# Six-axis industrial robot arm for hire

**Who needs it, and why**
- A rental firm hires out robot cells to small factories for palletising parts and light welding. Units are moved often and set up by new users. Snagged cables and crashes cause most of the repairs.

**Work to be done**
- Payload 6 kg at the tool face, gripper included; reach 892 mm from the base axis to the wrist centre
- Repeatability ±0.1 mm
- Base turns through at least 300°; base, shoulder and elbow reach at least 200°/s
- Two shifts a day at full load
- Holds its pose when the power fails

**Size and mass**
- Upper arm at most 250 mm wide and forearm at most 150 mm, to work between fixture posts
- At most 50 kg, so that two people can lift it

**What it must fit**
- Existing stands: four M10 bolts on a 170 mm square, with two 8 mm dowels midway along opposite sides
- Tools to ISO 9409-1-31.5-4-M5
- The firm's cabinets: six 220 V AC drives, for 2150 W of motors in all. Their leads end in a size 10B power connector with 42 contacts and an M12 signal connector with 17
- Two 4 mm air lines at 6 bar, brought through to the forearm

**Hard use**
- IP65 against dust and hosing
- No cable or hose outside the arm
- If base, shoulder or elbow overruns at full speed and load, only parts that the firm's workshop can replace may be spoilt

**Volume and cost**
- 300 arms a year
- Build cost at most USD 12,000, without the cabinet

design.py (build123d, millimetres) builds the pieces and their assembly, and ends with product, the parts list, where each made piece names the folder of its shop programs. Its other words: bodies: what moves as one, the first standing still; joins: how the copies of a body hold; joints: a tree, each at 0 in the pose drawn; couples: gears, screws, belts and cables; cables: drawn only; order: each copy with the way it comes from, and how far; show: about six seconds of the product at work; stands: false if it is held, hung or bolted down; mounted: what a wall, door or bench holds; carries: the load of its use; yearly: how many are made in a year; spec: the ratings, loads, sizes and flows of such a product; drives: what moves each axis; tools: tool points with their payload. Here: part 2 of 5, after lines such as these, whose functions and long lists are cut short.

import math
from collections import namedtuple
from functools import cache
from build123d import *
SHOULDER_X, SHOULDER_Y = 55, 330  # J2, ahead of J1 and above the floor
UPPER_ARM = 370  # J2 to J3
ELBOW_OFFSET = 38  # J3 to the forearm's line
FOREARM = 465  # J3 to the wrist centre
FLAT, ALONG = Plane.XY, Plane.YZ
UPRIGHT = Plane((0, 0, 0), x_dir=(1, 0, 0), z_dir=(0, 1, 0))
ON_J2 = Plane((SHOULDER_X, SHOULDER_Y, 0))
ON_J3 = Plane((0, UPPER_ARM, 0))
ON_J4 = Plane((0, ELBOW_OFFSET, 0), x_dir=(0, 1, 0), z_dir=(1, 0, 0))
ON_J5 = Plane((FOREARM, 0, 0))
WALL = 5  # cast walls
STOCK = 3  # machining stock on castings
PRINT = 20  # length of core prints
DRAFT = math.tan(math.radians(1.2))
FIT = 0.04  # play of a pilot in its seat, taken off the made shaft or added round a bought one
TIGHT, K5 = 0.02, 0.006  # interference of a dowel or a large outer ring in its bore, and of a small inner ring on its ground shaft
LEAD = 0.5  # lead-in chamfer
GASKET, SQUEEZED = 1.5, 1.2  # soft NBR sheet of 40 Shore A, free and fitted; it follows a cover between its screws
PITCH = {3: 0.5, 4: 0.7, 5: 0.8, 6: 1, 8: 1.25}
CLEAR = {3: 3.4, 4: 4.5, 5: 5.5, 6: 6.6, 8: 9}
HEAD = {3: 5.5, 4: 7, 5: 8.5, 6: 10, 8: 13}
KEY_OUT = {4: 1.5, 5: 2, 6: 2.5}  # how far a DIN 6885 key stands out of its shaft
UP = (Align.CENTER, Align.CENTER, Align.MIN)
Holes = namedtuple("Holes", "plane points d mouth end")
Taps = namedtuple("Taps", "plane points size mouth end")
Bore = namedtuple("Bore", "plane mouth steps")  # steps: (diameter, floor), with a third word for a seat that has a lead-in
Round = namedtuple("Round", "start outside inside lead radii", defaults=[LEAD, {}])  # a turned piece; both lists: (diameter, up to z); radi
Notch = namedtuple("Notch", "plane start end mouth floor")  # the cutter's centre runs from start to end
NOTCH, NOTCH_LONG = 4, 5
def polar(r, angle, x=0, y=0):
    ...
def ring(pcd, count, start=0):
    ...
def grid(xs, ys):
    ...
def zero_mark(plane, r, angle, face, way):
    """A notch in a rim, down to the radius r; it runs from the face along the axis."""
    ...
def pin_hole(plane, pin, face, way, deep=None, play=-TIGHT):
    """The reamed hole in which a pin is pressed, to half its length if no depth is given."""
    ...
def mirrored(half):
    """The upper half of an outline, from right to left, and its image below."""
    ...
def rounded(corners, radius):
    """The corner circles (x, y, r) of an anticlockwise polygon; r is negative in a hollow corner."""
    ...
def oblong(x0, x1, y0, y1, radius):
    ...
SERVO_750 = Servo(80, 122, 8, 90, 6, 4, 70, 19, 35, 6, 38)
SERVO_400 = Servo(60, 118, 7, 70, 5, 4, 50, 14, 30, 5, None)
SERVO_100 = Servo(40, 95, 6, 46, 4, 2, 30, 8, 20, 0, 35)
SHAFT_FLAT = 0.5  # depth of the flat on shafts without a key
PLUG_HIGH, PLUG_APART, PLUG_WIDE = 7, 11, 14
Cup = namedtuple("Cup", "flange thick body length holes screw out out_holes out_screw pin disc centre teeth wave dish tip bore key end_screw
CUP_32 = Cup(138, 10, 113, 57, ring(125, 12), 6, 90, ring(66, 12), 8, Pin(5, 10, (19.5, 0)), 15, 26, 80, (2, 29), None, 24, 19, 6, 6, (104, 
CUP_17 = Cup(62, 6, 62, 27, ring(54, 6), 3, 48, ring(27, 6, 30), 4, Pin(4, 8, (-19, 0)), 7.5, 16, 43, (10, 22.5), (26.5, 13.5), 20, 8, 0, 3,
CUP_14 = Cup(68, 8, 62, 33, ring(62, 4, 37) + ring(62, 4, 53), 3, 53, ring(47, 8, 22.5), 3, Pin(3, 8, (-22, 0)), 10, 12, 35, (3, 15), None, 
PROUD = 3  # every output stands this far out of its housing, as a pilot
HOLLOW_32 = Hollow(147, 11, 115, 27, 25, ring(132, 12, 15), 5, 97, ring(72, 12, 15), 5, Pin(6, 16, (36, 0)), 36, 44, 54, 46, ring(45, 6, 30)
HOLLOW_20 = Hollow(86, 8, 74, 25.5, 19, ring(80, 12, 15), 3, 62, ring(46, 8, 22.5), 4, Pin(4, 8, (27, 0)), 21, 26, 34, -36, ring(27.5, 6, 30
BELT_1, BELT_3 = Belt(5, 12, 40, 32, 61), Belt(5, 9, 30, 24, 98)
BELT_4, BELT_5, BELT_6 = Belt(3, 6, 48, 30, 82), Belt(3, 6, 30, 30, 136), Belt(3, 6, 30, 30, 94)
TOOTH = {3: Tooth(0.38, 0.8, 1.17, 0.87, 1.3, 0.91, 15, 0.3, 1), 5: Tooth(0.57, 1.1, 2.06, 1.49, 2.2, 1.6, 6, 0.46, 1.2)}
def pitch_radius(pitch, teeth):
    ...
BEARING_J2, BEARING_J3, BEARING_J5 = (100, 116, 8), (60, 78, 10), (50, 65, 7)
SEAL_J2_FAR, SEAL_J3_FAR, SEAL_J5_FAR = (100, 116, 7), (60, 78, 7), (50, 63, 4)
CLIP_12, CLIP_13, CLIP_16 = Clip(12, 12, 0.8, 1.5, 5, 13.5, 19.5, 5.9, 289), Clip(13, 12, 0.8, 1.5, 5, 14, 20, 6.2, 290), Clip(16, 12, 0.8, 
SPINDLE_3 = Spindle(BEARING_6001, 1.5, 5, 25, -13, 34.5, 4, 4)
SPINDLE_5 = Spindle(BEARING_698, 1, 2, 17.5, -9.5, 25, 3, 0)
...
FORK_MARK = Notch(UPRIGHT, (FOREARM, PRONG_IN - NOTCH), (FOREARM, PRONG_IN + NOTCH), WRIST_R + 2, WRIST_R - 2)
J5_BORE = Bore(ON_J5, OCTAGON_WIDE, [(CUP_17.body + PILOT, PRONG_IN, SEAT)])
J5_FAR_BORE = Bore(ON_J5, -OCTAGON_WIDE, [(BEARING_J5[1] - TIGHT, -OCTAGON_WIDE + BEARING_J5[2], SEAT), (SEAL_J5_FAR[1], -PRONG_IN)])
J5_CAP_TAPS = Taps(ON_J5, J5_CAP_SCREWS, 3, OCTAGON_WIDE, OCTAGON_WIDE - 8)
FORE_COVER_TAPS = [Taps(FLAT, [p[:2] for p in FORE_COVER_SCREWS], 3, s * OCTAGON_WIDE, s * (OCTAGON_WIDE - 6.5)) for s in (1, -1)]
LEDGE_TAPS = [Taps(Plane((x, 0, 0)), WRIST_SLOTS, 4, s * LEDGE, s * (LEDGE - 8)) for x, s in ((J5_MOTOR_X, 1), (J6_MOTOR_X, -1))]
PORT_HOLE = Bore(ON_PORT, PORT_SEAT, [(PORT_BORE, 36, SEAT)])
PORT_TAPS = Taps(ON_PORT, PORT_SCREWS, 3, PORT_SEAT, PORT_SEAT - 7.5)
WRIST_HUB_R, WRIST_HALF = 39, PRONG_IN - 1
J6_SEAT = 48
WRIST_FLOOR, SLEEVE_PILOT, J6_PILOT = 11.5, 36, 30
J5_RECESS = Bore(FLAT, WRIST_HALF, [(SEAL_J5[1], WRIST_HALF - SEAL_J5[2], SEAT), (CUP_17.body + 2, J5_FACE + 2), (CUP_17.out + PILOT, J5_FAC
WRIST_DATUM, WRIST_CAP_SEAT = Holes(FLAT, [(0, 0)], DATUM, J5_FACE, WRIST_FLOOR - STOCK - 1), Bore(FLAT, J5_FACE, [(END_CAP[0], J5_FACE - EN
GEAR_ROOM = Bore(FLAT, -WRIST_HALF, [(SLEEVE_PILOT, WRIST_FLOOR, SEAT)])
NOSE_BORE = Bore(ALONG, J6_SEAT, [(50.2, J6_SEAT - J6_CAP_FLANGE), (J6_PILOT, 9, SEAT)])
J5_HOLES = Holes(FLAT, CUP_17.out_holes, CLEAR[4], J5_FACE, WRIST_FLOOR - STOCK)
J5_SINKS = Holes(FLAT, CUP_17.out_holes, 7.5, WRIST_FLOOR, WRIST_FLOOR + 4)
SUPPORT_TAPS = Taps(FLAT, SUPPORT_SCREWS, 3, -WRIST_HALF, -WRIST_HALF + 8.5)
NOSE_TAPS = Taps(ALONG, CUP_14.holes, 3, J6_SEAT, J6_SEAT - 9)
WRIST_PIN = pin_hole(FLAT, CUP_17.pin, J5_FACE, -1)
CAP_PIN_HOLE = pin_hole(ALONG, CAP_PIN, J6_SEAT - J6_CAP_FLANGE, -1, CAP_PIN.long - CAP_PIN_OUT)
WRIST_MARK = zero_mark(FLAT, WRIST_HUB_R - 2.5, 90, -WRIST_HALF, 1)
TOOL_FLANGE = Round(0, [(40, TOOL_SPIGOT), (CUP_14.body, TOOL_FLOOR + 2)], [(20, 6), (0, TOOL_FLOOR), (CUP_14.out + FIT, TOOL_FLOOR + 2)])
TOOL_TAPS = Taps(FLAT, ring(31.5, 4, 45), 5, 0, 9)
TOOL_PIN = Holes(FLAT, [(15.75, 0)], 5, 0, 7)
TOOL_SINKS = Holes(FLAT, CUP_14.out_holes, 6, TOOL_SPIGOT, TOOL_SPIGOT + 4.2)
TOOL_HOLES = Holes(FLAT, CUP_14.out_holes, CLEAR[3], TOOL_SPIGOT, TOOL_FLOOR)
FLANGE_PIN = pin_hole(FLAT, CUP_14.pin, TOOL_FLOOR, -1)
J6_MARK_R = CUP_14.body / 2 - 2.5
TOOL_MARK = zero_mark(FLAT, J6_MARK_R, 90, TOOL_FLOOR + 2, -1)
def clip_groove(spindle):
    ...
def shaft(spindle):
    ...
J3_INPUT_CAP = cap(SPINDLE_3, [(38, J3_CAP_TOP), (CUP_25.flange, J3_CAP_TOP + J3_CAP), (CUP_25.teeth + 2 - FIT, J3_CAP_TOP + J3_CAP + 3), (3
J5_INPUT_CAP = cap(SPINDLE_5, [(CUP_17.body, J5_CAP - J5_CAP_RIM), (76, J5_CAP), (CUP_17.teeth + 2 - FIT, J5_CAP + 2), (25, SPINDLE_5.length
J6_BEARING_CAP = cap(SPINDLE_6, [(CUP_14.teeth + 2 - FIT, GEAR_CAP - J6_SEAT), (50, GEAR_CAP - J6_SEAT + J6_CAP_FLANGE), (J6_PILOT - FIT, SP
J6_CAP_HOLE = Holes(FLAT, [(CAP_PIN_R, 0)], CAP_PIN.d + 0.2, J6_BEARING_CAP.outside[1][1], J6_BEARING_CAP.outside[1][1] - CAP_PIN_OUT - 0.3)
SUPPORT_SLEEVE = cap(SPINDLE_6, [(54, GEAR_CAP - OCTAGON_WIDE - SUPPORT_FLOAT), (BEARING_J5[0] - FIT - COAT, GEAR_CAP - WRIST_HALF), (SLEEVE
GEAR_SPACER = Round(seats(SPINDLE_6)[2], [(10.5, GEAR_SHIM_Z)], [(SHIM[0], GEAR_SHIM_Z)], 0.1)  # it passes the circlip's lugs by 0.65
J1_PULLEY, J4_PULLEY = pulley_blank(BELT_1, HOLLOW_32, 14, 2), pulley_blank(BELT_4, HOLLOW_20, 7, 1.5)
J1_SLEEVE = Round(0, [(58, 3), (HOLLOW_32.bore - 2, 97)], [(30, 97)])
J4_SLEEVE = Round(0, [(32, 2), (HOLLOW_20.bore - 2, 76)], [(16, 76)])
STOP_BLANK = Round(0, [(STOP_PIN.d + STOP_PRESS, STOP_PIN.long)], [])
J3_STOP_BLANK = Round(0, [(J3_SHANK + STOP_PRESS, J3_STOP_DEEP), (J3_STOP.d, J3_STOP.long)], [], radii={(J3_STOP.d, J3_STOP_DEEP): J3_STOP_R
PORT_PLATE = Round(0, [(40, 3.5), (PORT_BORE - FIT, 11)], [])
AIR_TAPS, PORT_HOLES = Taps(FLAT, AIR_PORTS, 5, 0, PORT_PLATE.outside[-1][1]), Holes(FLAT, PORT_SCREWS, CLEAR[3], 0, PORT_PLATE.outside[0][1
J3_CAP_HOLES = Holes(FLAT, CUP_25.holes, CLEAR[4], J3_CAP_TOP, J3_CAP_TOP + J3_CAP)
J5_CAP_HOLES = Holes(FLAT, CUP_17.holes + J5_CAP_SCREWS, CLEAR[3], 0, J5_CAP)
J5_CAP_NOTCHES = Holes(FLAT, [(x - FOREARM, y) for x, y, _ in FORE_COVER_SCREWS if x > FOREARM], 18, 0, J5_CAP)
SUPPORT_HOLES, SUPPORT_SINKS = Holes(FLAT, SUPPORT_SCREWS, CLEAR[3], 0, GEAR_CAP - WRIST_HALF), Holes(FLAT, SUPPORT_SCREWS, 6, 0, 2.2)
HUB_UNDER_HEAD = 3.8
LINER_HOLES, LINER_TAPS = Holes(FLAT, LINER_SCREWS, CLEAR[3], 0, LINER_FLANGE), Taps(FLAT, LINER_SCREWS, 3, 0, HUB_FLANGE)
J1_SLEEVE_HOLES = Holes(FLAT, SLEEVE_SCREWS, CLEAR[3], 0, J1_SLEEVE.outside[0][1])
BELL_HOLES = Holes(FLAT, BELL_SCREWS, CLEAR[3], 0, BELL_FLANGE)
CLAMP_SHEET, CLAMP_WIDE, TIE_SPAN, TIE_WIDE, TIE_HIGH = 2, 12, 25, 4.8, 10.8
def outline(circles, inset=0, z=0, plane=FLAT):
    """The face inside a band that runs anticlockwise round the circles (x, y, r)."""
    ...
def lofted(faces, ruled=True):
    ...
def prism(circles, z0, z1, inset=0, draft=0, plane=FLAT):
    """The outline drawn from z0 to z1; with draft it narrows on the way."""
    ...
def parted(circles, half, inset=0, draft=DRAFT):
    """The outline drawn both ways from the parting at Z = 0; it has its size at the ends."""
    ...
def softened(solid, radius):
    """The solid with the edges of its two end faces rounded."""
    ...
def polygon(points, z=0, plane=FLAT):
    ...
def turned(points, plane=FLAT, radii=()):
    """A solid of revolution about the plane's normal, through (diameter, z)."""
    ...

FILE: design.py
def rod(plane, *points):
    """A solid of revolution that is closed at both ends."""
    return turned([(0, points[0][1]), *points, (0, points[-1][1])], plane)


def disc(d, z0, z1, plane=FLAT, points=((0, 0),), mode=Mode.ADD):
    """Adds or cuts a cylinder at each point."""
    with Locations(plane), Locations(*[(x, y, min(z0, z1)) for x, y in points]):
        Cylinder(d / 2, abs(z1 - z0), align=UP, mode=mode)


def bosses(d, root, tip, points, plane=FLAT):
    """Cast bosses with draft, d across at the tip."""
    return [rod(plane.shift_origin(plane.from_local_coords(p)), (d + 4 * DRAFT * abs(tip - root), root), (d, tip)) for p in points]


def cut(*features):
    """Machines holes, threads, notches and stepped bores into the piece that is being built."""
    for f in features:
        if isinstance(f, Bore):
            way, top, points = math.copysign(1, f.steps[0][1] - f.mouth), f.mouth, []
            for d, floor, *seat in f.steps:
                points += [(d + 2 * LEAD, top), (d, top + way * LEAD), (d, floor)] if seat else [(d, top), (d, floor)]
                top = floor
            add(rod(f.plane, *points), mode=Mode.SUBTRACT)
        elif isinstance(f, Notch):
            add(prism([(*f.start, NOTCH / 2), (*f.end, NOTCH / 2)], f.mouth, f.floor, plane=f.plane), mode=Mode.SUBTRACT)
        elif isinstance(f, Taps):
            disc(f.size, f.mouth, f.end, f.plane, f.points, Mode.SUBTRACT)
            disc(f.size - PITCH[f.size], f.mouth, f.end + math.copysign(3 * PITCH[f.size], f.end - f.mouth), f.plane, f.points, Mode.SUBTRACT)
        else:
            disc(f.d, f.mouth, f.end, f.plane, f.points, Mode.SUBTRACT)


def faced(plane, low, high):
    """Faces the piece that is being built to size; None leaves a side as cast."""
    for z, keep in ((low, Keep.TOP), (high, Keep.BOTTOM)):
        if z is not None:
            split(bisect_by=plane.offset(z), keep=keep)


def contour(piece, steps, side):
    """The outside (side 1) or inside (-1) of a turned piece as (diameter, z), with a lead-in on each edge that has no radius."""
    points, sizes, start = [], [d for d, _ in steps], piece.start
    for k, (d, end) in enumerate(steps):
        for z, way, other in ((start, 1, sizes[k - 1] if k else None), (end, -1, sizes[k + 1] if k + 1 < len(sizes) else None)):
            lead = min(piece.lead, (end - start) / 4) if d and (d, z) not in piece.radii and (other is None or side * (d - other) > 1.5) else 0
            points += [(d - 2 * side * lead, z), (d, z + way * lead)][::way] if lead else [(d, z)]
        start = end
    return points


def turning(piece):
    inside = contour(piece, piece.inside or [(0, piece.outside[-1][1])], -1)
    return turned(contour(piece, piece.outside, 1) + inside[::-1], radii=piece.radii)


def arc_slot(r, wide, first, last, z0, z1, x=0):
    """Cuts a curved slot about (x, 0), between two angles."""
    with BuildSketch(FLAT.offset(z0)) as section:
        SlotArc(Edge.make_three_point_arc(*[polar(r, a, x) for a in (first, (first + last) / 2, last)]), wide)
    extrude(section.sketch, amount=z1 - z0, dir=(0, 0, 1), mode=Mode.SUBTRACT)


def clip_boss(clip, seat, taps, low, high):
    """The cast block under a P-clip's legs, from low to high along them."""
    half = clip.wide / 2 + 1
    return prism(oblong(low, high, -half, half, 2), taps.end, 0, plane=seat)


def scallops(screws, wide, seat, top):
    """Cuts the open seats of a cover's screws."""
    for x, y, angle in screws:
        add(prism([(x, y, wide / 2), (*polar(14, angle, x, y), wide / 2)], seat, top), mode=Mode.SUBTRACT)


def slots(points, size):
    """Cuts slots for tightening a belt into the sketch that is being drawn."""
    with Locations(*points):
        SlotCenterToCenter(4, CLEAR[size], mode=Mode.SUBTRACT)


def gasket(circles, wide, screws, size):
    with BuildPart() as part:
        with BuildSketch():
            add(outline(circles))
            add(outline(circles, wide), mode=Mode.SUBTRACT)
            with Locations(*[s[:2] for s in screws]):
                Circle(CLEAR[size] / 2 + 3.1)
                Circle(CLEAR[size] / 2, mode=Mode.SUBTRACT)
        extrude(amount=GASKET)
    return part.part


# ================================================================ pedestal
def trunk_section(part, inset):
    """The trunk between the foot (0) and the collar (1): four arcs that close to a circle."""
    def blend(low, high):
        return low + (high - low) * part

    z, r = blend(FOOT_HIGH - 1, PEDESTAL_HIGH + STOCK), COLLAR_R - inset
    x, y = (blend(c - inset, r / math.sqrt(2)) for c in TRUNK_CORNER)
    front, side = blend(TRUNK_FRONT - inset, r), blend(TRUNK_SIDE - inset, r)
    points = [(x, -y), (front, 0), (x, y), (0, side), (-x, y), (-front, 0), (-x, -y), (0, -side), (x, -y)]
    return Face(Wire([Edge.make_three_point_arc(*[(*p, z) for p in points[k:k + 3]]) for k in (0, 2, 4, 6)]))


def trunk(inset, low, high):
    with BuildPart() as part:
        loft([trunk_section(0, inset), trunk_section(1, inset)], ruled=True)
        for sx, sy in grid((1, -1), (1, -1)):
            flute = oblong(*sorted((sx * FLUTE_X, sx * 160)), *sorted((sy * FLUTE_Y, sy * 160)), FLUTE_R)
            add(prism(flute, 0, PEDESTAL_HIGH + 2 * STOCK, -inset, -DRAFT), mode=Mode.SUBTRACT)
        faced(FLAT, low, high)
    return part.part


def box_section(inset, low):
    wide = BOX_HALF + DRAFT * (BOX_EAVE - low)
    corners = [(-wide + inset, low), (wide - inset, low), (BOX_HALF - inset, BOX_EAVE - inset / 2), (BOX_RIDGE - inset / 3, BOX_TOP - inset)]
    return rounded(corners + [(-y, z) for y, z in corners[:1:-1]], 4)


@cache
def pedestal_skin():
    with BuildPart() as part:
        add(prism(oblong(-FOOT / 2, FOOT / 2, -FOOT / 2, FOOT / 2, FOOT_CORNER), -STOCK, FOOT_HIGH, draft=DRAFT))
        fillet(part.faces().sort_by(Axis.Z)[-1].edges(), 2)
        fluted = trunk(0, None, None)
        add(fluted.fillet(5, [e for e in fluted.edges().filter_by(GeomType.BSPLINE) if e.bounding_box().size.Z > FOOT_HIGH]))
        fillet(part.edges(Select.NEW), 2.5)
        add(prism(box_section(0, -10), BOX_BACK - STOCK, -50, plane=ALONG))
        fillet(part.edges(Select.NEW).filter_by(lambda e: e.bounding_box().min.Z > FOOT_HIGH - 0.1), 2)
        add(rod(FLAT, (145, J1_FACE + 2 + STOCK), (147, PEDESTAL_HIGH + STOCK)), mode=Mode.SUBTRACT)
        faced(FLAT, -STOCK, None)
    return part.part


@cache
def pedestal_room():
    with BuildPart() as part:
        add(trunk(WALL, FOOT_HIGH + 3, DECK_UNDER - 2))
        add(prism(box_section(WALL, FOOT_HIGH + 3), BOX_BACK + 12, -45, plane=ALONG))
        with Locations((0, 0, DECK_UNDER - 2)):
            Cylinder(COLLAR_R - 4, 20, align=UP, mode=Mode.SUBTRACT)
        add(prism(FLOOR_OUTLINE, -STOCK - PRINT, FOOT_HIGH + 5, 10))
        add(prism(LID_OUTLINE, BOX_BACK - STOCK - 1, BOX_BACK + 14, 12, plane=ALONG))
        disc(50, DECK_UNDER - 5, J1_FACE + 2 + STOCK)
        add(bosses(14, DECK_UNDER + 2, J1_BOSS_SPOTS.mouth, J1_BOSS_SPOTS.points), mode=Mode.SUBTRACT)
        add(prism(J1_RELIEF, DECK_UNDER - 3, J1_RELIEF_TOP, draft=0.2))
        add(prism(oblong(CLIP_16.reach - 8, CLIP_16.end, -7, 7, 3), 0, PEDESTAL_CLIP.origin.Z - DECK_UNDER, plane=PEDESTAL_CLIP), mode=Mode.SUBTRACT)
        add(prism(STOP_BOSS, STOP_BOSS_UNDER, BOX_TOP), mode=Mode.SUBTRACT)
        add(prism(oblong(-STOP_X, 10 - COLLAR_R, -20, 20, 5), DECK_UNDER - 2, BOX_TOP), mode=Mode.SUBTRACT)
    return part.part


def make_pedestal():
    with BuildPart() as part:
        add(pedestal_skin())
        add(pedestal_room(), mode=Mode.SUBTRACT)
        faced(FLAT, 0, PEDESTAL_HIGH)
        faced(ALONG, BOX_BACK, None)
        add(prism(FLOOR_OUTLINE, 0, FLOOR_RECESS, -0.5), mode=Mode.SUBTRACT)
        cut(J1_WELL, DECK_HOLES, DECK_SPOTS, J1_BOSS_SPOTS, J1_BOSS_TAPS, PEDESTAL_CLIP_TAP, FOOT_HOLES, FOOT_SPOTS, FOOT_DOWELS, FLOOR_TAPS, LID_TAPS)
        cut(DECK_PIN, STOP_HOLE, PEDESTAL_MARK)
    return part.part


def make_stop_pin():
    with BuildPart() as part:
        add(turning(STOP_BLANK))
    return part.part


def sheet(circles, thick, *holes):
    """A flat cover; holes: (points, diameter)."""
    with BuildPart() as part:
        with BuildSketch():
            add(outline(circles))
            for points, d in holes:
                with Locations(*points):
                    Circle(d / 2, mode=Mode.SUBTRACT)
        extrude(amount=thick)
    return part.part


def make_bottom_plate():
    return sheet(FLOOR_OUTLINE, FLOOR_SHEET, (FLOOR_SCREWS, CLEAR[4]))


def make_bottom_gasket():
    return gasket(FLOOR_OUTLINE, 8, FLOOR_SCREWS, 4)


def make_connector_lid():
    with BuildPart() as part:
        add(sheet(LID_OUTLINE, LID_SHEET, (LID_SCREWS, CLEAR[4]), (AIR_INLETS, BULKHEAD_THREAD + 0.2), ([SIGNAL_AT], SIGNAL_THREAD + 0.2)))
        with BuildSketch(), Locations(PLUG_AT):
            RectangleRounded(*PLUG_CUT, 3)
        extrude(amount=LID_SHEET, mode=Mode.SUBTRACT)
        cut(*LID_SHEET_TAPS)
    return part.part


def make_lid_gasket():
    return gasket(LID_OUTLINE, 9.5, LID_SCREWS, 4)


def make_junction_board():
    return sheet(BOARD_OUTLINE, BOARD_THICK, (BOARD_HOLES, 3.2), (CELL_PEGS, 2.64))


def motor_holes(servo):
    return ring(servo.pcd, servo.screws, 45)


def motor_taps(servo, thick):
    return Taps(FLAT, motor_holes(servo), servo.screw, 0, thick)


def motor_plate(circles, thick, servo, points, size):
    """A plate that centres a servo and slides along X to tighten its belt."""
    with BuildPart() as part:
        with BuildSketch():
            add(outline(circles))
            Circle(servo.spigot / 2 + 0.15, mode=Mode.SUBTRACT)
            slots(points, size)
        extrude(amount=thick)
        cut(motor_taps(servo, thick))
    return part.part


def make_j1_motor_plate():
    return motor_plate(mirrored([(35, 33, 6), (22, 46, 7), (-22, 46, 7), (-35, 33, 6)]), J1_PLATE, SERVO_750, J1_SLOTS, 5)


def pulley_holes(blank, unit):
    return Holes(FLAT, unit.hub_holes, CLEAR[unit.hub_screw], 0, blank.inside[0][1])


def toothed(pitch, teeth):
    """The circles of an HTD pulley's outline: tip, root and tip of each groove, the first on the X axis."""
    tooth = TOOTH[pitch]
    outside = pitch_radius(pitch, teeth) - tooth.land
    root, tip = outside - tooth.deep + tooth.root, outside - tooth.tip
    half = tooth.flank + math.degrees(math.asin((tooth.root + tooth.tip - root * math.sin(math.radians(tooth.flank))) / tip))
    return [(*polar(r, 360 * k / teeth + turn), size) for k in range(teeth) for r, turn, size in ((tip, -half, tooth.tip), (root, 0, -tooth.root), (tip, half, tooth.tip))]


def hollow_pulley(blank, belt, unit):
    with BuildPart() as part:
        extrude(outline(toothed(belt.pitch, belt.driven)), amount=blank.outside[0][1], dir=(0, 0, 1))
        add(turning(blank), mode=Mode.INTERSECT)
        cut(pulley_holes(blank, unit))
    return part.part


def make_j1_pulley():
    return hollow_pulley(J1_PULLEY, BELT_1, HOLLOW_32)


def make_j1_cable_sleeve():
    with BuildPart() as part:
        add(turning(J1_SLEEVE))
        cut(J1_SLEEVE_HOLES)
    return part.part


# ================================================================ turret
def on_slope(*points):
    return [tuple(SLOPE.from_local_coords((along, 0, out)))[:2] for along, out in points]


def buffer_land():
    inner, outer = (polar(LAND_R + side * LAND_LONG / 2, LAND_ANGLE, SHOULDER_X, SHOULDER_Y) for side in (-1, 1))
    with BuildPart() as part:
        add(parted(rounded([inner, outer, (outer[0], 222), (inner[0] + 12, 222), (inner[0] + 12, inner[1])], 1), LAND_HALF))
        disc(2 * COLLAR_R - 1, COLLAR_UNDER, SHOULDER_Y, UPRIGHT, mode=Mode.INTERSECT)
    return part.part


@cache
def turret_skin():
    with BuildPart() as part:
        add(rod(UPRIGHT, (2 * COLLAR_R, COLLAR_UNDER - STOCK), (2 * COLLAR_R, COLLAR_TOP), (20, COLLAR_TOP + 8)))
        fillet(part.edges().filter_by(GeomType.CIRCLE).group_by(Axis.Y)[1], 9)
        throat = softened(parted(rounded(THROAT, 4), THROAT_HALF), 3.5)
        drum = rod(ON_J2, (2 * DRUM_R, -DRUM_HALF - STOCK), (2 * DRUM_R + 2 * DRAFT * DRUM_HALF, 0), (2 * DRUM_R, DRUM_NEAR + STOCK))
        hood = softened(parted(rounded([*on_slope((-8, -3)), (40, 229.5), (SHOULDER_X, SHOULDER_Y), *on_slope((135, -3))], 3), HOOD_HALF), 2.5)
        pad = prism([(x, y, PAD_R) for x, y in PAD_SCREWS], PAD_FACE + STOCK, 60, draft=-DRAFT)
        for body, blend in ((throat, 4), (drum, 4), (hood, 3), (pad, 4)):
            add(body)
            fillet(part.edges(Select.NEW), blend)
        add(parted(rounded(on_slope((10, -6), (92, -6), (92, STOCK), (10, STOCK)), 2), HOOD_HALF - 2))
        add(buffer_land())
        add(softened(parted(rounded([(86, COLLAR_UNDER - 10), (NOSE_FRONT + 1, COLLAR_UNDER - 10), (NOSE_FRONT - 4, 285), (60, 260), (60, 232), (86, 232)], 2), NOSE_HALF), 1.5))
        faced(UPRIGHT, COLLAR_UNDER - STOCK, None)
    return part.part

@cache
def turret_room():
    with BuildPart() as part:
        add(rod(UPRIGHT, (109, COLLAR_UNDER - STOCK - PRINT), (109, 220), (2 * (COLLAR_R - WALL), 220), (2 * (COLLAR_R - WALL), 229), (2 * (COLLAR_R - 10), 233), (HOLLOW_32.body, 235.5)))
        add(prism(rounded([(-26, 226), (50, 226), (92, 285), (55, 338), (19, 315)], 6), -THROAT_HALF + WALL, THROAT_HALF - WALL))
        add(prism(rounded([*on_slope((-4, -11)), (40, 228), (SHOULDER_X, SHOULDER_Y), *on_slope((135, -11))], 3), -HOOD_HALF + WALL, HOOD_HALF - WALL))
        disc(12, PAD_FACE - 14, PAD_FACE, points=PAD_SCREWS, mode=Mode.SUBTRACT)
        disc(2 * DRUM_R - 1, J2_RIM, 80, ON_J2, mode=Mode.SUBTRACT)
        disc(2 * DRUM_R - 1, -80, HUB_SEAT + 12, ON_J2, mode=Mode.SUBTRACT)
        add(rod(ON_J2, (114, -DRUM_HALF - STOCK - PRINT), (116, -DRUM_HALF - STOCK), (116, HUB_SEAT + 12), (2 * (DRUM_R - WALL), HUB_SEAT + 12), (2 * (DRUM_R - WALL), J2_RIM),
                (114, J2_RIM), (113, J2_MOTOR_Z - STOCK), (64, J2_MOTOR_Z - STOCK), (64, J2_BACK + STOCK), (132, J2_BACK + STOCK), (133, DRUM_NEAR + STOCK), (131, DRUM_NEAR + STOCK + PRINT)))
        add(parted(rounded(on_slope((27, -14), (75, -14), (75, STOCK + PRINT), (27, STOCK + PRINT)), 3), HATCH_HALF))
        add(clip_boss(CLIP_16, TURRET_CLIP, TURRET_CLIP_TAP, CLIP_16.reach - 8, TURRET_HARNESS[2] - HUB_SEAT - 8), mode=Mode.SUBTRACT)
        add(prism(oblong(-COLLAR_R - 5, -72, 215, 240, 3), -LAND_HALF, LAND_HALF), mode=Mode.SUBTRACT)
    return part.part


def make_turret():
    with BuildPart() as part:
        add(turret_skin())
        add(turret_room(), mode=Mode.SUBTRACT)
        faced(UPRIGHT, COLLAR_UNDER, None)
        faced(FLAT, None, PAD_FACE)
        for face in (DRUM_NEAR, -DRUM_HALF):
            disc(2 * DRUM_R + 4, face, face + math.copysign(STOCK, face), ON_J2, mode=Mode.SUBTRACT)
        add(prism(oblong(7, 95, -60, 60, 2), 0, 2 * STOCK, plane=SLOPE), mode=Mode.SUBTRACT)
        cut(COLLAR_BORE, COLLAR_TAPS, NOSE_HOLE, DRUM_BORE, DRUM_TAPS, J2_MOTOR_TAPS, HUB_BORE, J2_MOTOR_FACE, HUB_TAPS, PAD_TAPS, HATCH_TAPS, VENT_TAP)
        cut(TURRET_CLIP_TAP, COLLAR_MARK, DRUM_MARK)
    return part.part


def make_turret_cover():
    return sheet(HATCH_OUTLINE, HATCH_SHEET, (HATCH_SCREWS, CLEAR[4]))


def make_turret_gasket():
    return gasket(HATCH_OUTLINE, 9.5, HATCH_SCREWS, 4)


def make_collar_plate():
    ends = grid((-PAD_SPAN / 2, PAD_SPAN / 2), (0,))
    return sheet([(x, y, PAD_R - 0.5) for x, y in ends], PAD_PLATE, (ends, CLEAR[4]))


def hub_holes(points):
    return Holes(FLAT, points, CLEAR[4], HUB_FLANGE, 0), Holes(FLAT, points, 7.5, HUB_FLANGE, HUB_UNDER_HEAD)


def make_shoulder_hub():
    with BuildPart() as part:
        add(turning(SHOULDER_HUB))
        cut(*hub_holes(HUB_SCREWS), LINER_TAPS)
    return part.part


def make_hub_liner():
    with BuildPart() as part:
        add(turning(HUB_LINER))
        arc_slot(EXIT_R, EXIT_WIDE, -HUB_EXIT - EXIT_HALF, -HUB_EXIT + EXIT_HALF, LINER_LONG - LINER_WEB, LINER_LONG)
        cut(LINER_HOLES)
    return part.part


# ================================================================ upper arm
def arm_windows():
    """The gaps between the cheeks below and above the box, with a fillet to each cheek."""
    around, far = oblong(-150, 100, -105, UPPER_ARM + 90, 10), -CHEEK_IN - STOCK - PRINT
    with BuildPart() as part:
        add(prism(around, -CHEEK_IN, CHEEK_IN))
        with BuildSketch():
            add(outline(BOX_OUTLINE))
        extrude(amount=CHEEK_IN, both=True, mode=Mode.SUBTRACT)
        fillet([e for side in (0, -1) for e in part.faces().sort_by(Axis.Z)[side].inner_wires()[0].edges()], FORK_FILLET)
        with BuildSketch(FLAT.offset(far)):
            add(outline(around))
            add(outline(BOX_OUTLINE, -7), mode=Mode.SUBTRACT)
        extrude(amount=-far)
        faced(ALONG, ARM_BACK - PRINT, None)
    return part.part.split(UPRIGHT.offset(BOX_MIDDLE), Keep.BOTH)[::-1]


def cheek_hollow(floor, side, islands):
    """The room under a cover, down to the floor; islands: (diameter, top, points) that stand in it."""
    top = side * (CHEEK_OUT + STOCK)
    with BuildPart() as part:
        add(prism(ARM_OUTLINE, top + side * 10, side * floor, WALL, 2 * DRAFT))
        for d, high, points in [(15, CHEEK_OUT + 14, ARM_COVER_TAPS.points), *islands]:
            add(bosses(d, side * (floor - 1), side * high, points), mode=Mode.SUBTRACT)
    return part.part


@cache
def arm_skin():
    with BuildPart() as part:
        add(parted(ARM_OUTLINE, CHEEK_OUT + STOCK))
        faced(FLAT, -CHEEK_IN - STOCK, None)
        add(cheek_hollow(CHEEK_IN + WALL, 1, [(2 * DRUM_R - 4, CHEEK_OUT + 14, [(0, 0)]), (2 * ELBOW_R - 4, CHEEK_OUT + 14, [(0, UPPER_ARM)])]), mode=Mode.SUBTRACT)
        add(prism(oblong(ARM_BACK + 6.3, ARM_FRONT - 6.3, 147, 244, 8), CHEEK_IN + WALL + 1, J3_MOTOR_Z - 2, draft=2 * DRAFT), mode=Mode.SUBTRACT)
        add(bosses(14, J3_MOTOR_Z - 3, J3_MOTOR_Z + STOCK, J3_SLOTS, ON_J3_MOTOR))
        add(bosses(SHOULDER_BOSS, CHEEK_OUT, SHOULDER_TOP + STOCK, [(0, 0)]))
    return part.part


def buffer_outline(buffer):
    return oblong(-buffer.long / 2, buffer.long / 2, -buffer.wide / 2, buffer.wide / 2, 3)


@cache
def arm_rooms():
    """The box, and the gaps between the cheeks with the rough seats of both reducers."""
    lower, upper = arm_windows()
    with BuildPart() as box:
        walls = rounded([(-83, 151), (-28, 110), (-4, 110), (12, 121), (19, 136), (19, 248), (9, 261), (-83, 261)], 6)
        add(prism(walls, -CHEEK_IN - STOCK - PRINT, J3_MOTOR_Z - 8))
        add(bosses(15, -CHEEK_IN - STOCK - PRINT - 1, -CHEEK_IN + 21, CHEEK_SCREWS), mode=Mode.SUBTRACT)
        add([prism(buffer_outline(buffer), buffer.high, -BUFFER_WALL, -BUFFER_ROOM - 8, 0.15, seat) for buffer, seat in BUFFER_SEATS], mode=Mode.SUBTRACT)
        add(prism(oblong(-34, 42, -31.5, 31.5, 4), J3_MOTOR_Z - 9, J3_MOTOR_Z - 2, plane=ON_J3_MOTOR))
        add([prism(rib, FEED_RIB_UNDER, J3_MOTOR_Z, draft=-DRAFT, plane=ON_J3_MOTOR) for rib in FEED_RIBS], mode=Mode.SUBTRACT)
    with BuildPart() as shoulder:
        add(lower)
        add([prism(buffer_outline(buffer), 0, buffer.high, -BUFFER_ROOM, plane=seat) for buffer, seat in BUFFER_SEATS])
        add(rod(FLAT, (110, CHEEK_IN - 1), (108, J2_FACE - 2 - STOCK)))
    with BuildPart() as elbow:
        add(upper)
        add(bosses(102, CHEEK_IN + 1, J3_BOSS, [(0, UPPER_ARM)]), mode=Mode.SUBTRACT)
        add(rod(ON_J3, (74, J3_BOSS - 1), (74, J3_TAPS.mouth + STOCK), (94, J3_TAPS.mouth + STOCK), (95, CHEEK_OUT + STOCK), (94, CHEEK_OUT + STOCK + 10)))
    return [box.part, shoulder.part, elbow.part]


def make_upper_arm():
    with BuildPart() as part:
        add(arm_skin())
        add(arm_rooms(), mode=Mode.SUBTRACT)
        faced(FLAT, -CHEEK_IN, SHOULDER_TOP)
        with BuildSketch(FLAT.offset(CHEEK_OUT)):
            add(outline(ARM_OUTLINE, -5))
            Circle(SHOULDER_ISLAND / 2, mode=Mode.SUBTRACT)
        extrude(amount=10, mode=Mode.SUBTRACT)
        cut(SHOULDER_POCKET, SHOULDER_WAY, SHOULDER_HOLES, J3_BORE, J3_TAPS, J3_PLATE_SPOTS, J3_PLATE_TAPS, ARM_COVER_TAPS, BOX_TAPS, SHOULDER_PIN, *BUFFER_TAPS)
    return part.part


@cache
def cheek_casting():
    with BuildPart() as part:
        add(prism(ARM_OUTLINE, -CHEEK_OUT - STOCK, -CHEEK_IN + STOCK, draft=-DRAFT))
        islands = [(BEARING_J2[1] + 11, CHEEK_OUT + 14, [(0, 0)]), (BEARING_J3[1] + 11, CHEEK_OUT + 14, [(0, UPPER_ARM)]), (15, 2 - CHEEK_SEAT, CHEEK_SCREWS), (10, CHEEK_OUT + STOCK, CLAMP_SCREWS),
                   (J3_SHANK + 14, CHEEK_OUT + 14, [J3_STOP.at]), (11, CHEEK_OUT + 14, [(x, y + UPPER_ARM) for x, y in BELL_SCREWS])]
        add(cheek_hollow(CHEEK_IN + WALL, -1, islands), mode=Mode.SUBTRACT)
        add(prism(CHEEK_WINDOW, -CHEEK_IN - WALL - 1, -CHEEK_IN + STOCK, draft=2 * DRAFT), mode=Mode.SUBTRACT)
        for bore in (J2_FAR_BORE, J3_FAR_BORE, J3_STOP_SEAT):
            rough = bore.steps[-1][0] - 2 * STOCK
            add(rod(bore.plane, (rough, -CHEEK_OUT - STOCK), (rough - 2, -CHEEK_IN + STOCK)), mode=Mode.SUBTRACT)
    return part.part


def make_support_cheek():
    with BuildPart() as part:
        add(cheek_casting())
        faced(FLAT, -CHEEK_OUT, -CHEEK_IN)
        cut(J2_FAR_BORE, J3_FAR_BORE, CHEEK_HOLES, CHEEK_SPOTS, CHEEK_COVER_TAPS, CLAMP_TAPS, BELL_TAPS, J3_STOP_SEAT, *CHEEK_MARKS)
    return part.part


def make_j3_stop_pin():
    with BuildPart() as part:
        add(turning(J3_STOP_BLANK))
    return part.part


def make_elbow_liner():
    with BuildPart() as part:
        add(turning(ELBOW_LINER))
        cut(BELL_HOLES)
    return part.part


def cover_shell(section, crown, hollow, screws, boss):
    """The outside and the room of a crowned shell on Z = 0, with a boss for each screw and stock under its rim."""
    def through(rows):
        return lofted([section(-STOCK, rows[0][1] - 0.15, *rows[0][2:]), *[section(*row) for row in rows[1:]]], ruled=False)

    with BuildPart() as room:
        add(through(hollow))
        add(bosses(boss, crown[-1][0], -STOCK - 1, [s[:2] for s in screws]), mode=Mode.SUBTRACT)
    return through(crown), room.part


def cover(skin, room, screws, scallop, size):
    with BuildPart() as part:
        add(skin)
        add(room, mode=Mode.SUBTRACT)
        faced(FLAT, 0, None)
        scallops(screws, *scallop, 40)
        cut(Holes(FLAT, [s[:2] for s in screws], CLEAR[size], scallop[1], 0))
    return part.part


@cache
def arm_cover_shell():
    return cover_shell(lambda z, inset: outline(ARM_OUTLINE, inset, z), ARM_CROWN, ARM_HOLLOW, ARM_COVER_SCREWS, 14.5)


@cache
def make_belt_cover():
    return cover(*arm_cover_shell(), ARM_COVER_SCREWS, ARM_SCALLOP, 4)


def make_cable_cover():
    with BuildPart() as part:
        add(mirror(make_belt_cover(), Plane.XZ, mode=Mode.PRIVATE))
    return part.part


def make_arm_gasket():
    return gasket(ARM_OUTLINE, 5, ARM_COVER_SCREWS, 4)


def make_j3_motor_plate():
    return motor_plate(mirrored([(26, 26, 6), (22, 38, 6.5), (-22, 38, 6.5), (-26, 26, 6)]), J3_PLATE, SERVO_400, J3_SLOTS, 5)


def make_cable_clamp():
    half = CLAMP_SPAN / 2
    return sheet([(-half, 0, CLAMP_WIDE / 2), (half, 0, CLAMP_WIDE / 2)], CLAMP_SHEET, (grid((-half, half), (0,)), CLEAR[4]), (grid((-TIE_SPAN / 2, TIE_SPAN / 2), (0,)), TIE_WIDE + 0.7))


def bearing_cap(blank, spindle, *holes):
    with BuildPart() as part:
        add(turning(blank))
        disc(*clip_groove(spindle), mode=Mode.SUBTRACT)
        cut(*holes)
    return part.part


def make_j3_input_cap():
    return bearing_cap(J3_INPUT_CAP, SPINDLE_3, J3_CAP_HOLES)


def shaft_flats(spindle):
    """From where to where the flats run; a keyed pulley needs none."""
    return [(spindle.length, spindle.into)] + [(spindle.out, 0)] * (not spindle.key)


def key_seat(spindle):
    """The floor of the pulley's keyway, with X along the shaft."""
    return Plane((spindle.bearing[0] / 2 + KEY_OUT[spindle.key] - spindle.key, 0, spindle.out / 2), x_dir=(0, 0, 1), z_dir=(1, 0, 0))


def shaft_tap(spindle, end):
    return Taps(FLAT, [(0, 0)], spindle.screw, end, end - math.copysign(2 * spindle.screw + 1, end))


def spindle_shaft(spindle, tapped_end):
    d = spindle.bearing[0]
    with BuildPart() as part:
        add(turning(shaft(spindle)))
        for low, high in shaft_flats(spindle):
            with Locations((d - SHAFT_FLAT, 0, low)):
                Box(d, d, high - low, align=UP, mode=Mode.SUBTRACT)
        if spindle.key:
            with BuildSketch(key_seat(spindle)) as keyway:
                SlotOverall(KEY_LONG, spindle.key)
            extrude(keyway.sketch, amount=spindle.key, mode=Mode.SUBTRACT)
        cut(shaft_tap(spindle, tapped_end))
    return part.part


def make_j3_input_shaft():
    return spindle_shaft(SPINDLE_3, SPINDLE_3.into)


# ================================================================ elbow
def elbow_section(z, bevel, grow):
    """The elbow's side view at z: bevel is 0 on its full outline and 1 on its side face."""
    front, back = J4_SEAT + STOCK, ELBOW_BACK - STOCK
    top, chin, under = ELBOW_TOP + grow - bevel * BEVEL_HIGH, ELBOW_OFFSET - OCTAGON_HIGH - grow + bevel * BEVEL_HIGH, ELBOW_UNDER - grow + 3 * bevel
    jaw = 68 + grow - 16 * bevel
    corners = [(front, chin), (front, top), (-12 - 12 * bevel, top), (back, top - 0.6 * (-12 - 12 * bevel - back)), (back, under), (jaw + 0.47 * (under - ELBOW_OFFSET + OCTAGON_HIGH), under), (jaw + 0.47 * (chin - ELBOW_OFFSET + OCTAGON_HIGH), chin)]
    return polygon(corners, z)


@cache
def elbow_skin():
    edge = OCTAGON_WIDE - BEVEL_WIDE
    with BuildPart() as pockets:
        for low, high in RIB_POCKETS:
            back = math.sqrt(max((HUB_R + 2.5) ** 2 - high**2, 0))
            add(prism(oblong(back, POCKET_FRONT, low, high, 2.5), OCTAGON_WIDE + 1, OCTAGON_WIDE - POCKET_DEEP, draft=2 * DRAFT))
        add(rod(FLAT, (2 * HUB_R + 3, 30), (2 * HUB_R + 1, OCTAGON_WIDE + 2)), mode=Mode.SUBTRACT)
        disc(HOLLOW_20.body + 8, J4_BORE.steps[0][1] - 4, J4_SEAT, ON_J4, mode=Mode.SUBTRACT)  # the wall round the J4 reducer
    with BuildPart() as part:
        loft([elbow_section(-OCTAGON_WIDE, 1, 0), elbow_section(-edge, 0, 0), elbow_section(0, 0, DRAFT * edge), elbow_section(edge, 0, 0), elbow_section(OCTAGON_WIDE, 1, 0)], ruled=True)
        add([pockets.part, mirror(pockets.part, FLAT, mode=Mode.PRIVATE)], mode=Mode.SUBTRACT)
        add(rod(FLAT, (2 * HUB_R + 1.4, edge), (2 * HUB_R, HUB_NEAR + STOCK)))
        add(rod(FLAT, (2 * HUB_R + 1.6, -edge), (2 * HUB_R, HUB_FAR - STOCK)))
        for middle in LUG_MIDDLES:
            corners = [polar(r, middle + side * LUG_WIDE / 2) for r, side in ((HUB_R - 6, -1), (LUG_R, -1), (LUG_R, 1), (HUB_R - 6, 1))]
            add(prism(rounded(corners, 2), LUG_TOP - STOCK, -edge, draft=-DRAFT))
        add(rod(FLAT, (74, J3_FACE + 2 + STOCK), (76, HUB_NEAR + STOCK)), mode=Mode.SUBTRACT)
        for x in PADS_X:
            add(prism([(x + 1, 0, 5), (x, PAD_HOLES, 5.5), (x - 1, 0, 5), (x, -PAD_HOLES, 5.5)], ELBOW_TOP - 2, ELBOW_TOP + PAD_HIGH + STOCK, plane=UPRIGHT))
    return part.part


@cache
def elbow_room():
    with BuildPart() as part:
        side = rounded([(62, 0), (62, 79), (-5, 79), (-48, 52), (-80, 52), (-80, -52), (41, -52)], 5)
        add(prism(side, *ELBOW_INSIDE))
        add(rod(FLAT, (82, -30), (82, ELBOW_HUB_SEAT + 6), (ELBOW_MOUTH, ELBOW_HUB_SEAT + 6), (ELBOW_MOUTH, ELBOW_HUB_SEAT - STOCK), (78, ELBOW_HUB_SEAT - STOCK), (79, HUB_FAR - STOCK), (78, HUB_FAR - STOCK - PRINT)))
        disc(11, ELBOW_HUB_SEAT, ELBOW_HUB_TAPS.end + 6, points=ELBOW_HUB_SCREWS, mode=Mode.SUBTRACT)
        add(prism(oblong(ELBOW_CLIP.origin.X, ELBOW_CLIP.origin.X - ELBOW_CLIP_TAP.end, ELBOW_MOUTH / 2 + 0.5, 50, 2), ELBOW_HUB_SEAT, ELBOW_HARNESS[2] + 8), mode=Mode.SUBTRACT)
        disc(HOLLOW_20.body - 2 * STOCK, J4_BORE.steps[0][1] + STOCK, J4_SEAT + STOCK + PRINT, ON_J4)
        with BuildSketch(ALONG.offset(J4_MOTOR_X + SMALL_PLATE + 1.5)):
            with Locations((-25, -2)):
                Rectangle(68, 64)
            with Locations((J4_MOTOR_Y, 0)):
                SlotCenterToCenter(4, 35, mode=Mode.SUBTRACT)
        extrude(amount=WALL, mode=Mode.SUBTRACT)
        disc(10, J4_BOSS_SPOTS.mouth, J4_BOSS_TAPS.end, ALONG, J4_BOSSES, Mode.SUBTRACT)
    return part.part


def make_elbow():
    with BuildPart() as part:
        add(elbow_skin())
        add(elbow_room(), mode=Mode.SUBTRACT)
        faced(FLAT, HUB_FAR, HUB_NEAR)
        faced(ALONG, ELBOW_BACK, J4_SEAT)
        faced(UPRIGHT, None, ELBOW_TOP + PAD_HIGH)
        cut(J3_RECESS, J3_HOLES, J3_SPOTS, ELBOW_HUB_BORE, ELBOW_HUB_TAPS, J4_BORE, J4_TAPS, J4_BOSS_SPOTS, J4_BOSS_TAPS, ELBOW_COVER_TAPS, ELBOW_PAD_TAPS)
        for first, last in LUG_ARCS:
            arc_slot(*LUG_CUT, first, last, LUG_TOP - STOCK - 1, LUG_TOP)
        cut(ELBOW_PIN, ELBOW_DATUM, ELBOW_CAP_SEAT, ELBOW_CLIP_TAP, LUG_MARK, CHIN_MARK)
    return part.part


def make_elbow_hub():
    with BuildPart() as part:
        add(turning(ELBOW_HUB))
        cut(*hub_holes(ELBOW_HUB_SCREWS))
    return part.part


def elbow_cover_outline(inset=0, drop=0):
    top, wide = 58 - inset - drop, OCTAGON_WIDE - inset
    return rounded([(ELBOW_UNDER + inset, -wide), (top - 14, -wide), (top, -wide + 14), (top, wide - 14), (top - 14, wide), (ELBOW_UNDER + inset, wide)], 10 - inset / 2)


@cache
def elbow_cover_shell():
    return cover_shell(lambda z, inset, drop: outline(elbow_cover_outline(inset, drop), z=z), ELBOW_CROWN, ELBOW_HOLLOW, ELBOW_COVER_SCREWS, 14.5)


def make_elbow_cover():
    return cover(*elbow_cover_shell(), ELBOW_COVER_SCREWS, ELBOW_SCALLOP, 4)


def make_elbow_gasket():
    return gasket(elbow_cover_outline(), 5, ELBOW_COVER_SCREWS, 4)


def make_j4_motor_plate():
    return motor_plate([(30, -12, 5), (30, 12, 5), (16, 16, 5), (-16, 16, 5), (-16, -26, 5), (-9, -26, 5)], SMALL_PLATE, SERVO_100, J4_SLOTS, 4)


def make_j4_pulley():
    return hollow_pulley(J4_PULLEY, BELT_4, HOLLOW_20)


def make_j4_cable_sleeve():
    with BuildPart() as part:
        add(turning(J4_SLEEVE))
    return part.part


# ================================================================ neck and fork
def octagon(inset=0, run_out=0):
    """The forearm's section; run_out is the part of each bevel that has gone."""
    high, wide = OCTAGON_HIGH - inset, OCTAGON_WIDE - inset
    side, edge = OCTAGON_HIGH - BEVEL_HIGH - inset / 3, OCTAGON_WIDE - BEVEL_WIDE - inset / 2
    side, edge = side + run_out * (high - side), edge + run_out * (wide - edge)
    crown = high + DRAFT * edge
    return mirrored([(crown, 0), (high, edge), (side, wide), (-side, wide), (-high, edge), (-crown, 0)])

@cache
def neck_skin():
    with BuildPart() as part:
        extrude(polygon(octagon(), NECK_BACK - STOCK, ALONG), amount=NECK_FRONT - NECK_BACK + 2 * STOCK, dir=(1, 0, 0))
        fillet([e for e in part.edges().filter_by(Axis.X) if abs(e.center().Z) > 1], 3)
    return part.part


@cache
def neck_room():
    with BuildPart() as part:
        extrude(polygon(octagon(4.5), NECK_WALL + STOCK, ALONG), amount=NECK_FLANGE - NECK_WALL - STOCK, dir=(1, 0, 0))
        for side in (1, -1):
            disc(12, side * (OCTAGON_WIDE - 12), side * OCTAGON_WIDE, points=[(NECK_HOLES_X[1], 0)], mode=Mode.SUBTRACT)
        disc(16, NECK_WALL, NECK_STOP_HOLE.end + 6, ALONG, [NECK_STOP.at], Mode.SUBTRACT)
        add(rod(ALONG, (81, NECK_BACK - STOCK - PRINT), (81, NECK_FLOOR - STOCK), (20, NECK_FLOOR - STOCK), (20, NECK_WALL + 2 * STOCK), (48, NECK_WALL + 2 * STOCK), (48, NECK_FRONT + STOCK + PRINT)))
    return part.part


def make_neck():
    with BuildPart() as part:
        add(neck_skin())
        add(neck_room(), mode=Mode.SUBTRACT)
        faced(ALONG, NECK_BACK, NECK_FRONT)
        cut(NECK_BORE, NECK_MOUTH, NECK_WALL_FACE, NECK_WALL_HOLES, NECK_FLANGE_TAPS, *NECK_TAPS, NECK_PIN, NECK_FORK_PIN, NECK_STOP_ROOM, NECK_STOP_HOLE, NECK_MARK)
    return part.part


def fore_outline(inset=0, ramp=0, back=COVER_BACK):
    """The forearm cover's outline; ramp moves its back edge forward."""
    corner = 11 - inset / 4
    return mirrored([(FOREARM, 0, WRIST_R - inset), (365, OCTAGON_HIGH - 800, 800 - inset), (back + inset + ramp + corner, OCTAGON_HIGH - 0.5 - inset - corner, corner)])


@cache
def fork_gap():
    """The gap between the prongs, with stock where the wrist turns: its back wall falls away so that the wrist can swing past."""
    wall = [(FOREARM + 70, 70), (FORK_WALL - 28, 70), (FORK_WALL, 29)]
    with BuildPart() as part:
        add(prism(rounded(mirrored(wall), 4), -PRONG_IN - 1, PRONG_IN + 1))
        for side in (1, -1):
            add(prism(oblong(PRONG_PAD, FOREARM + WRIST_R + 5, -OCTAGON_HIGH - 5, OCTAGON_HIGH + 5, 2), side * (PRONG_IN - STOCK), side * OCTAGON_WIDE), mode=Mode.SUBTRACT)
        disc(SEAL_J5_FAR[1] - 2 * STOCK, -OCTAGON_WIDE - STOCK, 0, ON_J5)
        disc(CUP_17.body - 2 * STOCK, 0, OCTAGON_WIDE + STOCK, ON_J5)
    return part.part


@cache
def fork_skin():
    back, edge = FORK_END - STOCK, OCTAGON_HIGH - BEVEL_HIGH
    with BuildPart() as part:
        add(parted(fore_outline(back=back - 20), OCTAGON_WIDE + STOCK))
        faced(ALONG, back, None)
        for up, side in grid((1, -1), (1, -1)):  # the neck's bevels run out toward the covers
            corners = [Vector(x, up * y, side * z) for x, y, z in ((NECK_FRONT, edge, OCTAGON_WIDE), (NECK_FRONT, OCTAGON_HIGH, OCTAGON_WIDE - BEVEL_WIDE), (COVER_BACK + 10, OCTAGON_HIGH, OCTAGON_WIDE))]
            normal = (corners[1] - corners[0]).cross(corners[2] - corners[0])
            split(bisect_by=Plane(corners[0], z_dir=normal * math.copysign(1, normal.Z * side)), keep=Keep.BOTTOM)
        add(rod(ON_PORT, (42, OCTAGON_HIGH - 4), (42, PORT_SEAT + STOCK - 1), (10, PORT_SEAT + STOCK)))
    return part.part


@cache
def fork_room():
    with BuildPart() as part:
        window = rounded(mirrored([(FORK_WALL - 8, 25), (FORK_WALL - 20, 42.5), (COVER_BACK + 8, 42.5)]), 6)
        add(parted(window, OCTAGON_WIDE + STOCK + 10, 1.2))
        loft([polygon(octagon(6, part * FORK_RUN_OUT), FORK_FLANGE + part * FORK_THROAT, ALONG) for part in (0, 1)], ruled=True)
        for side, x in ((1, J5_MOTOR_X), (-1, J6_MOTOR_X)):
            add(bosses(10, side * (OCTAGON_WIDE - 12), side * 70, FORE_COVER_TAPS[0].points), mode=Mode.SUBTRACT)
            for low, high in ((23, 50), (-50, -23)):  # ledges for the motor's plate
                add(prism(oblong(x - 20, x + 20, low, high, 3), side * (LEDGE - 8), side * (LEDGE + STOCK)), mode=Mode.SUBTRACT)
        disc(40, PORT_SEAT - 11.5, PORT_SEAT, ON_PORT, mode=Mode.SUBTRACT)
        for y, z in FORK_SCREWS:
            add(prism(oblong(y - 7, y + 7, *sorted((z - math.copysign(8, z), math.copysign(OCTAGON_WIDE - WALL, z))), 3), FORK_FLANGE, FORK_SEAT + STOCK, plane=ALONG), mode=Mode.SUBTRACT)
        add(clip_boss(CLIP_12, FORK_CLIP, FORK_CLIP_TAP, -OCTAGON_HIGH - FORK_HARNESS[1], CLIP_12.end + 1), mode=Mode.SUBTRACT)
        disc(48, FORK_END - STOCK - PRINT, FORK_FLANGE + 1, ALONG)
    return part.part


def plate_pocket(x):
    return oblong(x - 25, x + 25, -37, 37, 6)


def make_fork():
    with BuildPart() as part:
        add(fork_skin())
        add([fork_room(), fork_gap()], mode=Mode.SUBTRACT)
        add(prism(oblong(PRONG_PAD - 4, FOREARM + 70, -70, 70, 2), -PRONG_IN, PRONG_IN), mode=Mode.SUBTRACT)
        faced(FLAT, -OCTAGON_WIDE, OCTAGON_WIDE)
        faced(ALONG, FORK_END, None)
        spigot = FORK_SPIGOT - FIT
        add(turned([(spigot, NECK_FRONT), (140, NECK_FRONT), (140, FORK_END), (spigot - 2 * LEAD, FORK_END), (spigot, FORK_END + LEAD)], ALONG), mode=Mode.SUBTRACT)
        disc(44, PORT_SEAT, PORT_SEAT + 2 * STOCK, ON_PORT, mode=Mode.SUBTRACT)
        for side, x in ((1, J5_MOTOR_X), (-1, J6_MOTOR_X)):
            add(prism(plate_pocket(x), side * LEDGE, side * OCTAGON_WIDE), mode=Mode.SUBTRACT)
            for path in FORK_SEATS:
                add(prism([(*p, 5) for p in path], side * FORK_SEAT_FLOOR, side * OCTAGON_WIDE), mode=Mode.SUBTRACT)
        cut(FORK_HOLES, FORK_PIN_HOLE, FORK_CLIP_TAP, FORK_MARK, *FORK_CAP_SEATS, J5_BORE, J5_FAR_BORE, J5_CAP_TAPS, *FORE_COVER_TAPS, *LEDGE_TAPS, PORT_HOLE, PORT_TAPS)
    return part.part


@cache
def fore_cover_shell():
    return cover_shell(lambda z, inset, ramp: outline(fore_outline(inset, ramp), z=z), FORE_CROWN, FORE_HOLLOW, FORE_COVER_SCREWS, 13)


@cache
def make_forearm_cover():
    with BuildPart() as part:
        add(cover(*fore_cover_shell(), FORE_COVER_SCREWS, FORE_SCALLOP, 3))
        for first, last in RELIEF_ARCS:
            arc_slot(RELIEF_R, RELIEF_WIDE, first, last, 0, RELIEF_DEEP, FOREARM)
    return part.part


def make_forearm_gasket():
    return gasket(fore_outline(), 4, FORE_COVER_SCREWS, 3)


def make_air_port_plate():
    with BuildPart() as part:
        add(turning(PORT_PLATE))
        cut(AIR_TAPS, PORT_HOLES)
    return part.part


def make_wrist_motor_plate():
    return motor_plate(WRIST_PLATE, SMALL_PLATE, SERVO_100, WRIST_SLOTS, 4)


def make_j5_input_cap():
    return bearing_cap(J5_INPUT_CAP, SPINDLE_5, J5_CAP_HOLES, J5_CAP_NOTCHES)


def make_j5_input_shaft():
    return spindle_shaft(SPINDLE_5, SPINDLE_5.into)


# ================================================================ wrist
@cache
def wrist_skin():
    with BuildPart() as part:
        add(rod(FLAT, (2 * WRIST_HUB_R, -WRIST_HALF - STOCK), (2 * WRIST_HUB_R + 2 * DRAFT * WRIST_HALF, 0), (2 * WRIST_HUB_R, WRIST_HALF + STOCK)))
        disc(CUP_14.flange - 0.4, 0, J6_SEAT + STOCK, ALONG)
    return part.part


@cache
def wrist_rooms():
    with BuildPart() as gears:
        disc(2 * (WRIST_HUB_R - WALL), 13 - WRIST_HALF, WRIST_FLOOR - STOCK)
        disc(J6_PILOT + 10, 20, J6_SEAT, ALONG, mode=Mode.SUBTRACT)
        disc(SLEEVE_PILOT - 2 * STOCK, -WRIST_HALF - STOCK - PRINT, WRIST_FLOOR - STOCK)
        disc(J6_PILOT - 2 * STOCK, 0, J6_SEAT + STOCK + PRINT, ALONG)
    with BuildPart() as reducer:  # a wall keeps its grease from the gears'
        disc(CUP_17.body + 2 - 2 * STOCK, J5_FACE + 2 + STOCK, WRIST_HALF + STOCK + PRINT)
    return [gears.part, reducer.part]


def make_wrist_body():
    with BuildPart() as part:
        add(wrist_skin())
        add(wrist_rooms(), mode=Mode.SUBTRACT)
        faced(FLAT, -WRIST_HALF, WRIST_HALF)
        faced(ALONG, None, J6_SEAT)
        cut(J5_RECESS, GEAR_ROOM, NOSE_BORE, J5_HOLES, J5_SINKS, SUPPORT_TAPS, NOSE_TAPS, WRIST_PIN, CAP_PIN_HOLE, WRIST_DATUM, WRIST_CAP_SEAT, WRIST_MARK)
    return part.part


def make_support_sleeve():
    return bearing_cap(SUPPORT_SLEEVE, SPINDLE_6, SUPPORT_HOLES, SUPPORT_SINKS)


def make_j6_bearing_cap():
    return bearing_cap(J6_BEARING_CAP, SPINDLE_6, J6_CAP_HOLE)


def make_gear_shaft():
    return spindle_shaft(SPINDLE_6, SPINDLE_6.out)


@cache
def make_gear_spacer():
    with BuildPart() as part:
        add(turning(GEAR_SPACER))
    return part.part


def make_tool_flange():
    with BuildPart() as part:
        add(turning(TOOL_FLANGE))
        cut(TOOL_TAPS, TOOL_PIN, TOOL_HOLES, TOOL_SINKS, FLANGE_PIN, TOOL_MARK)
    return part.part


# ================================================================ bought parts
def shaft_end(d, key, z0, z1, play=0):
    """The section that carries torque: a parallel key or a flat, toward +X."""
    with BuildPart() as part:
        with BuildSketch(FLAT.offset(z0)):
            Circle(d / 2)
            if key:
                Rectangle(d / 2 + KEY_OUT[key] + 3 * play, key + play, align=(Align.MIN, Align.CENTER))
            else:
                with Locations((d - SHAFT_FLAT + play / 5, 0)):
                    Rectangle(d, d, mode=Mode.SUBTRACT)
        extrude(amount=z1 - z0)
    return part.part


def sockets(servo):
    """The middles of a servo's power and encoder plugs; X points out of the motor."""
    seat = Pos(servo.frame / 2, 0, -servo.plugs) if servo.plugs else Pos(0, 0, -servo.length) * Rot(0, 90, 0)
    return [seat * Pos(PLUG_HIGH / 2, 0, side * PLUG_APART / 2) for side in (1, -1)]


def servo_rotor(servo, play):
    d, f, long = servo.shaft + play / 5, servo.frame, servo.length
    bodies = [(0.5 * f, -servo.flange - 4, -0.44 * long), (0.65 * f, -0.6 * long, -0.64 * long), (0.5 * f, -0.86 * long, -0.88 * long)]  # magnets, brake disc, encoder disc
    points = [p for big, a, b in bodies for p in ((d, a + play), (big + 2 * play, a + play), (big + 2 * play, b - play), (d, b - play))]
    return rod(FLAT, (d, 5), *points[:-1])


@cache
def make_servo_case(servo):
    half, long, relief = servo.frame / 2, servo.length, HEAD[servo.screw] / 2 + 0.6
    corner = servo.pcd / 2 / math.sqrt(2) - relief
    with BuildPart() as part:
        add(prism(oblong(-half, half, -half, half, servo.frame / 16), -0.48 * long, 0))
        for sx, sy in grid((1, -1), (1, -1)):
            add(prism(oblong(*sorted((sx * corner, sx * 70)), *sorted((sy * corner, sy * 70)), relief), -0.5 * long, -servo.flange), mode=Mode.SUBTRACT)
        add(rod(FLAT, (servo.spigot - 1, 2.5), (servo.spigot, 2), (servo.spigot, -1)))
        add(rod(FLAT, (1.75 * half, -0.47 * long), (1.75 * half, -0.77 * long + 1), (1.75 * half - 2, -0.77 * long), (1.3 * half, -0.77 * long), (1.3 * half, 2 - long), (1.3 * half - 4, -long)))
        with Locations(*sockets(servo)):
            Box(PLUG_HIGH, PLUG_WIDE, 8)
            Box(PLUG_HIGH, 3, 9.5)  # key of the plug
        add(servo_rotor(servo, 0.4), mode=Mode.SUBTRACT)
        cut(Holes(FLAT, motor_holes(servo), CLEAR[servo.screw], 0, -servo.flange))
    return part.part


@cache
def make_servo_shaft(servo):
    with BuildPart() as part:
        add(servo_rotor(servo, 0))
        add(shaft_end(servo.shaft, servo.key, 5, servo.reach))
        if servo is SERVO_750:
            disc(CUP_32.end_screw, servo.reach - 14, servo.reach, mode=Mode.SUBTRACT)
    return part.part


def roller_race(unit, play):
    """The crossed rollers, which hold the output in its housing."""
    z, half = unit.length - PROUD - (unit.disc - PROUD) / 2, 1 + play
    return turned([(unit.out - 2 * half, z), (unit.out, z - half), (unit.out + 2 * half, z), (unit.out, z + half)])


def make_cup_housing(unit):
    """Circular spline and the outer ring of the crossed roller bearing."""
    front, ring_z = unit.length - PROUD, unit.length - unit.disc - 0.3
    with BuildPart() as part:
        outside = [(unit.flange, unit.thick), (unit.body, front)] if unit.flange > unit.body else [(unit.body, front)]
        add(turning(Round(0, outside, [(unit.teeth + 2, ring_z), (unit.out + 0.5, front)])))
        add(roller_race(unit, 0.1), mode=Mode.SUBTRACT)
        bore, cord = unit.oring
        add(turned([(bore - 0.2 * cord, 0), (bore + 2.6 * cord, 0), (bore + 2.6 * cord, 0.78 * cord), (bore - 0.2 * cord, 0.78 * cord)]), mode=Mode.SUBTRACT)
        if unit is CUP_17:
            disc(unit.screw, 0, unit.thick, points=unit.holes, mode=Mode.SUBTRACT)
            low, high = J5_GROOVE_Z - J5_GROOVE_WIDE / 2, J5_GROOVE_Z + J5_GROOVE_WIDE / 2
            add(turned([(J5_GROOVE, low), (unit.body + 1, low), (unit.body + 1, high), (J5_GROOVE, high)]), mode=Mode.SUBTRACT)
        else:
            disc(CLEAR[unit.screw], 0, unit.thick, points=unit.holes, mode=Mode.SUBTRACT)
        if unit is CUP_14:  # the black wrist end is fluted for its screws, and has a joint line
            disc(HEAD[unit.screw] + 0.5, unit.thick, front, points=unit.holes, mode=Mode.SUBTRACT)
            disc(4.5, front - 4, front, points=ring(unit.body - 1, 24), mode=Mode.SUBTRACT)
            add(turned([(unit.body - 1.2, 18), (unit.body + 1, 18), (unit.body + 1, 19), (unit.body - 1.2, 19)]), mode=Mode.SUBTRACT)
            cut(zero_mark(FLAT, J6_MARK_R, -90, front, -2))
    return part.part


def out_thread(unit):
    return min(2 * unit.out_screw, unit.disc) if isinstance(unit, Cup) else 2 * unit.out_screw


def output_pin(unit, face):
    return pin_hole(FLAT, unit.pin, face, -1, unit.pin.long / 2 + 1, TIGHT)
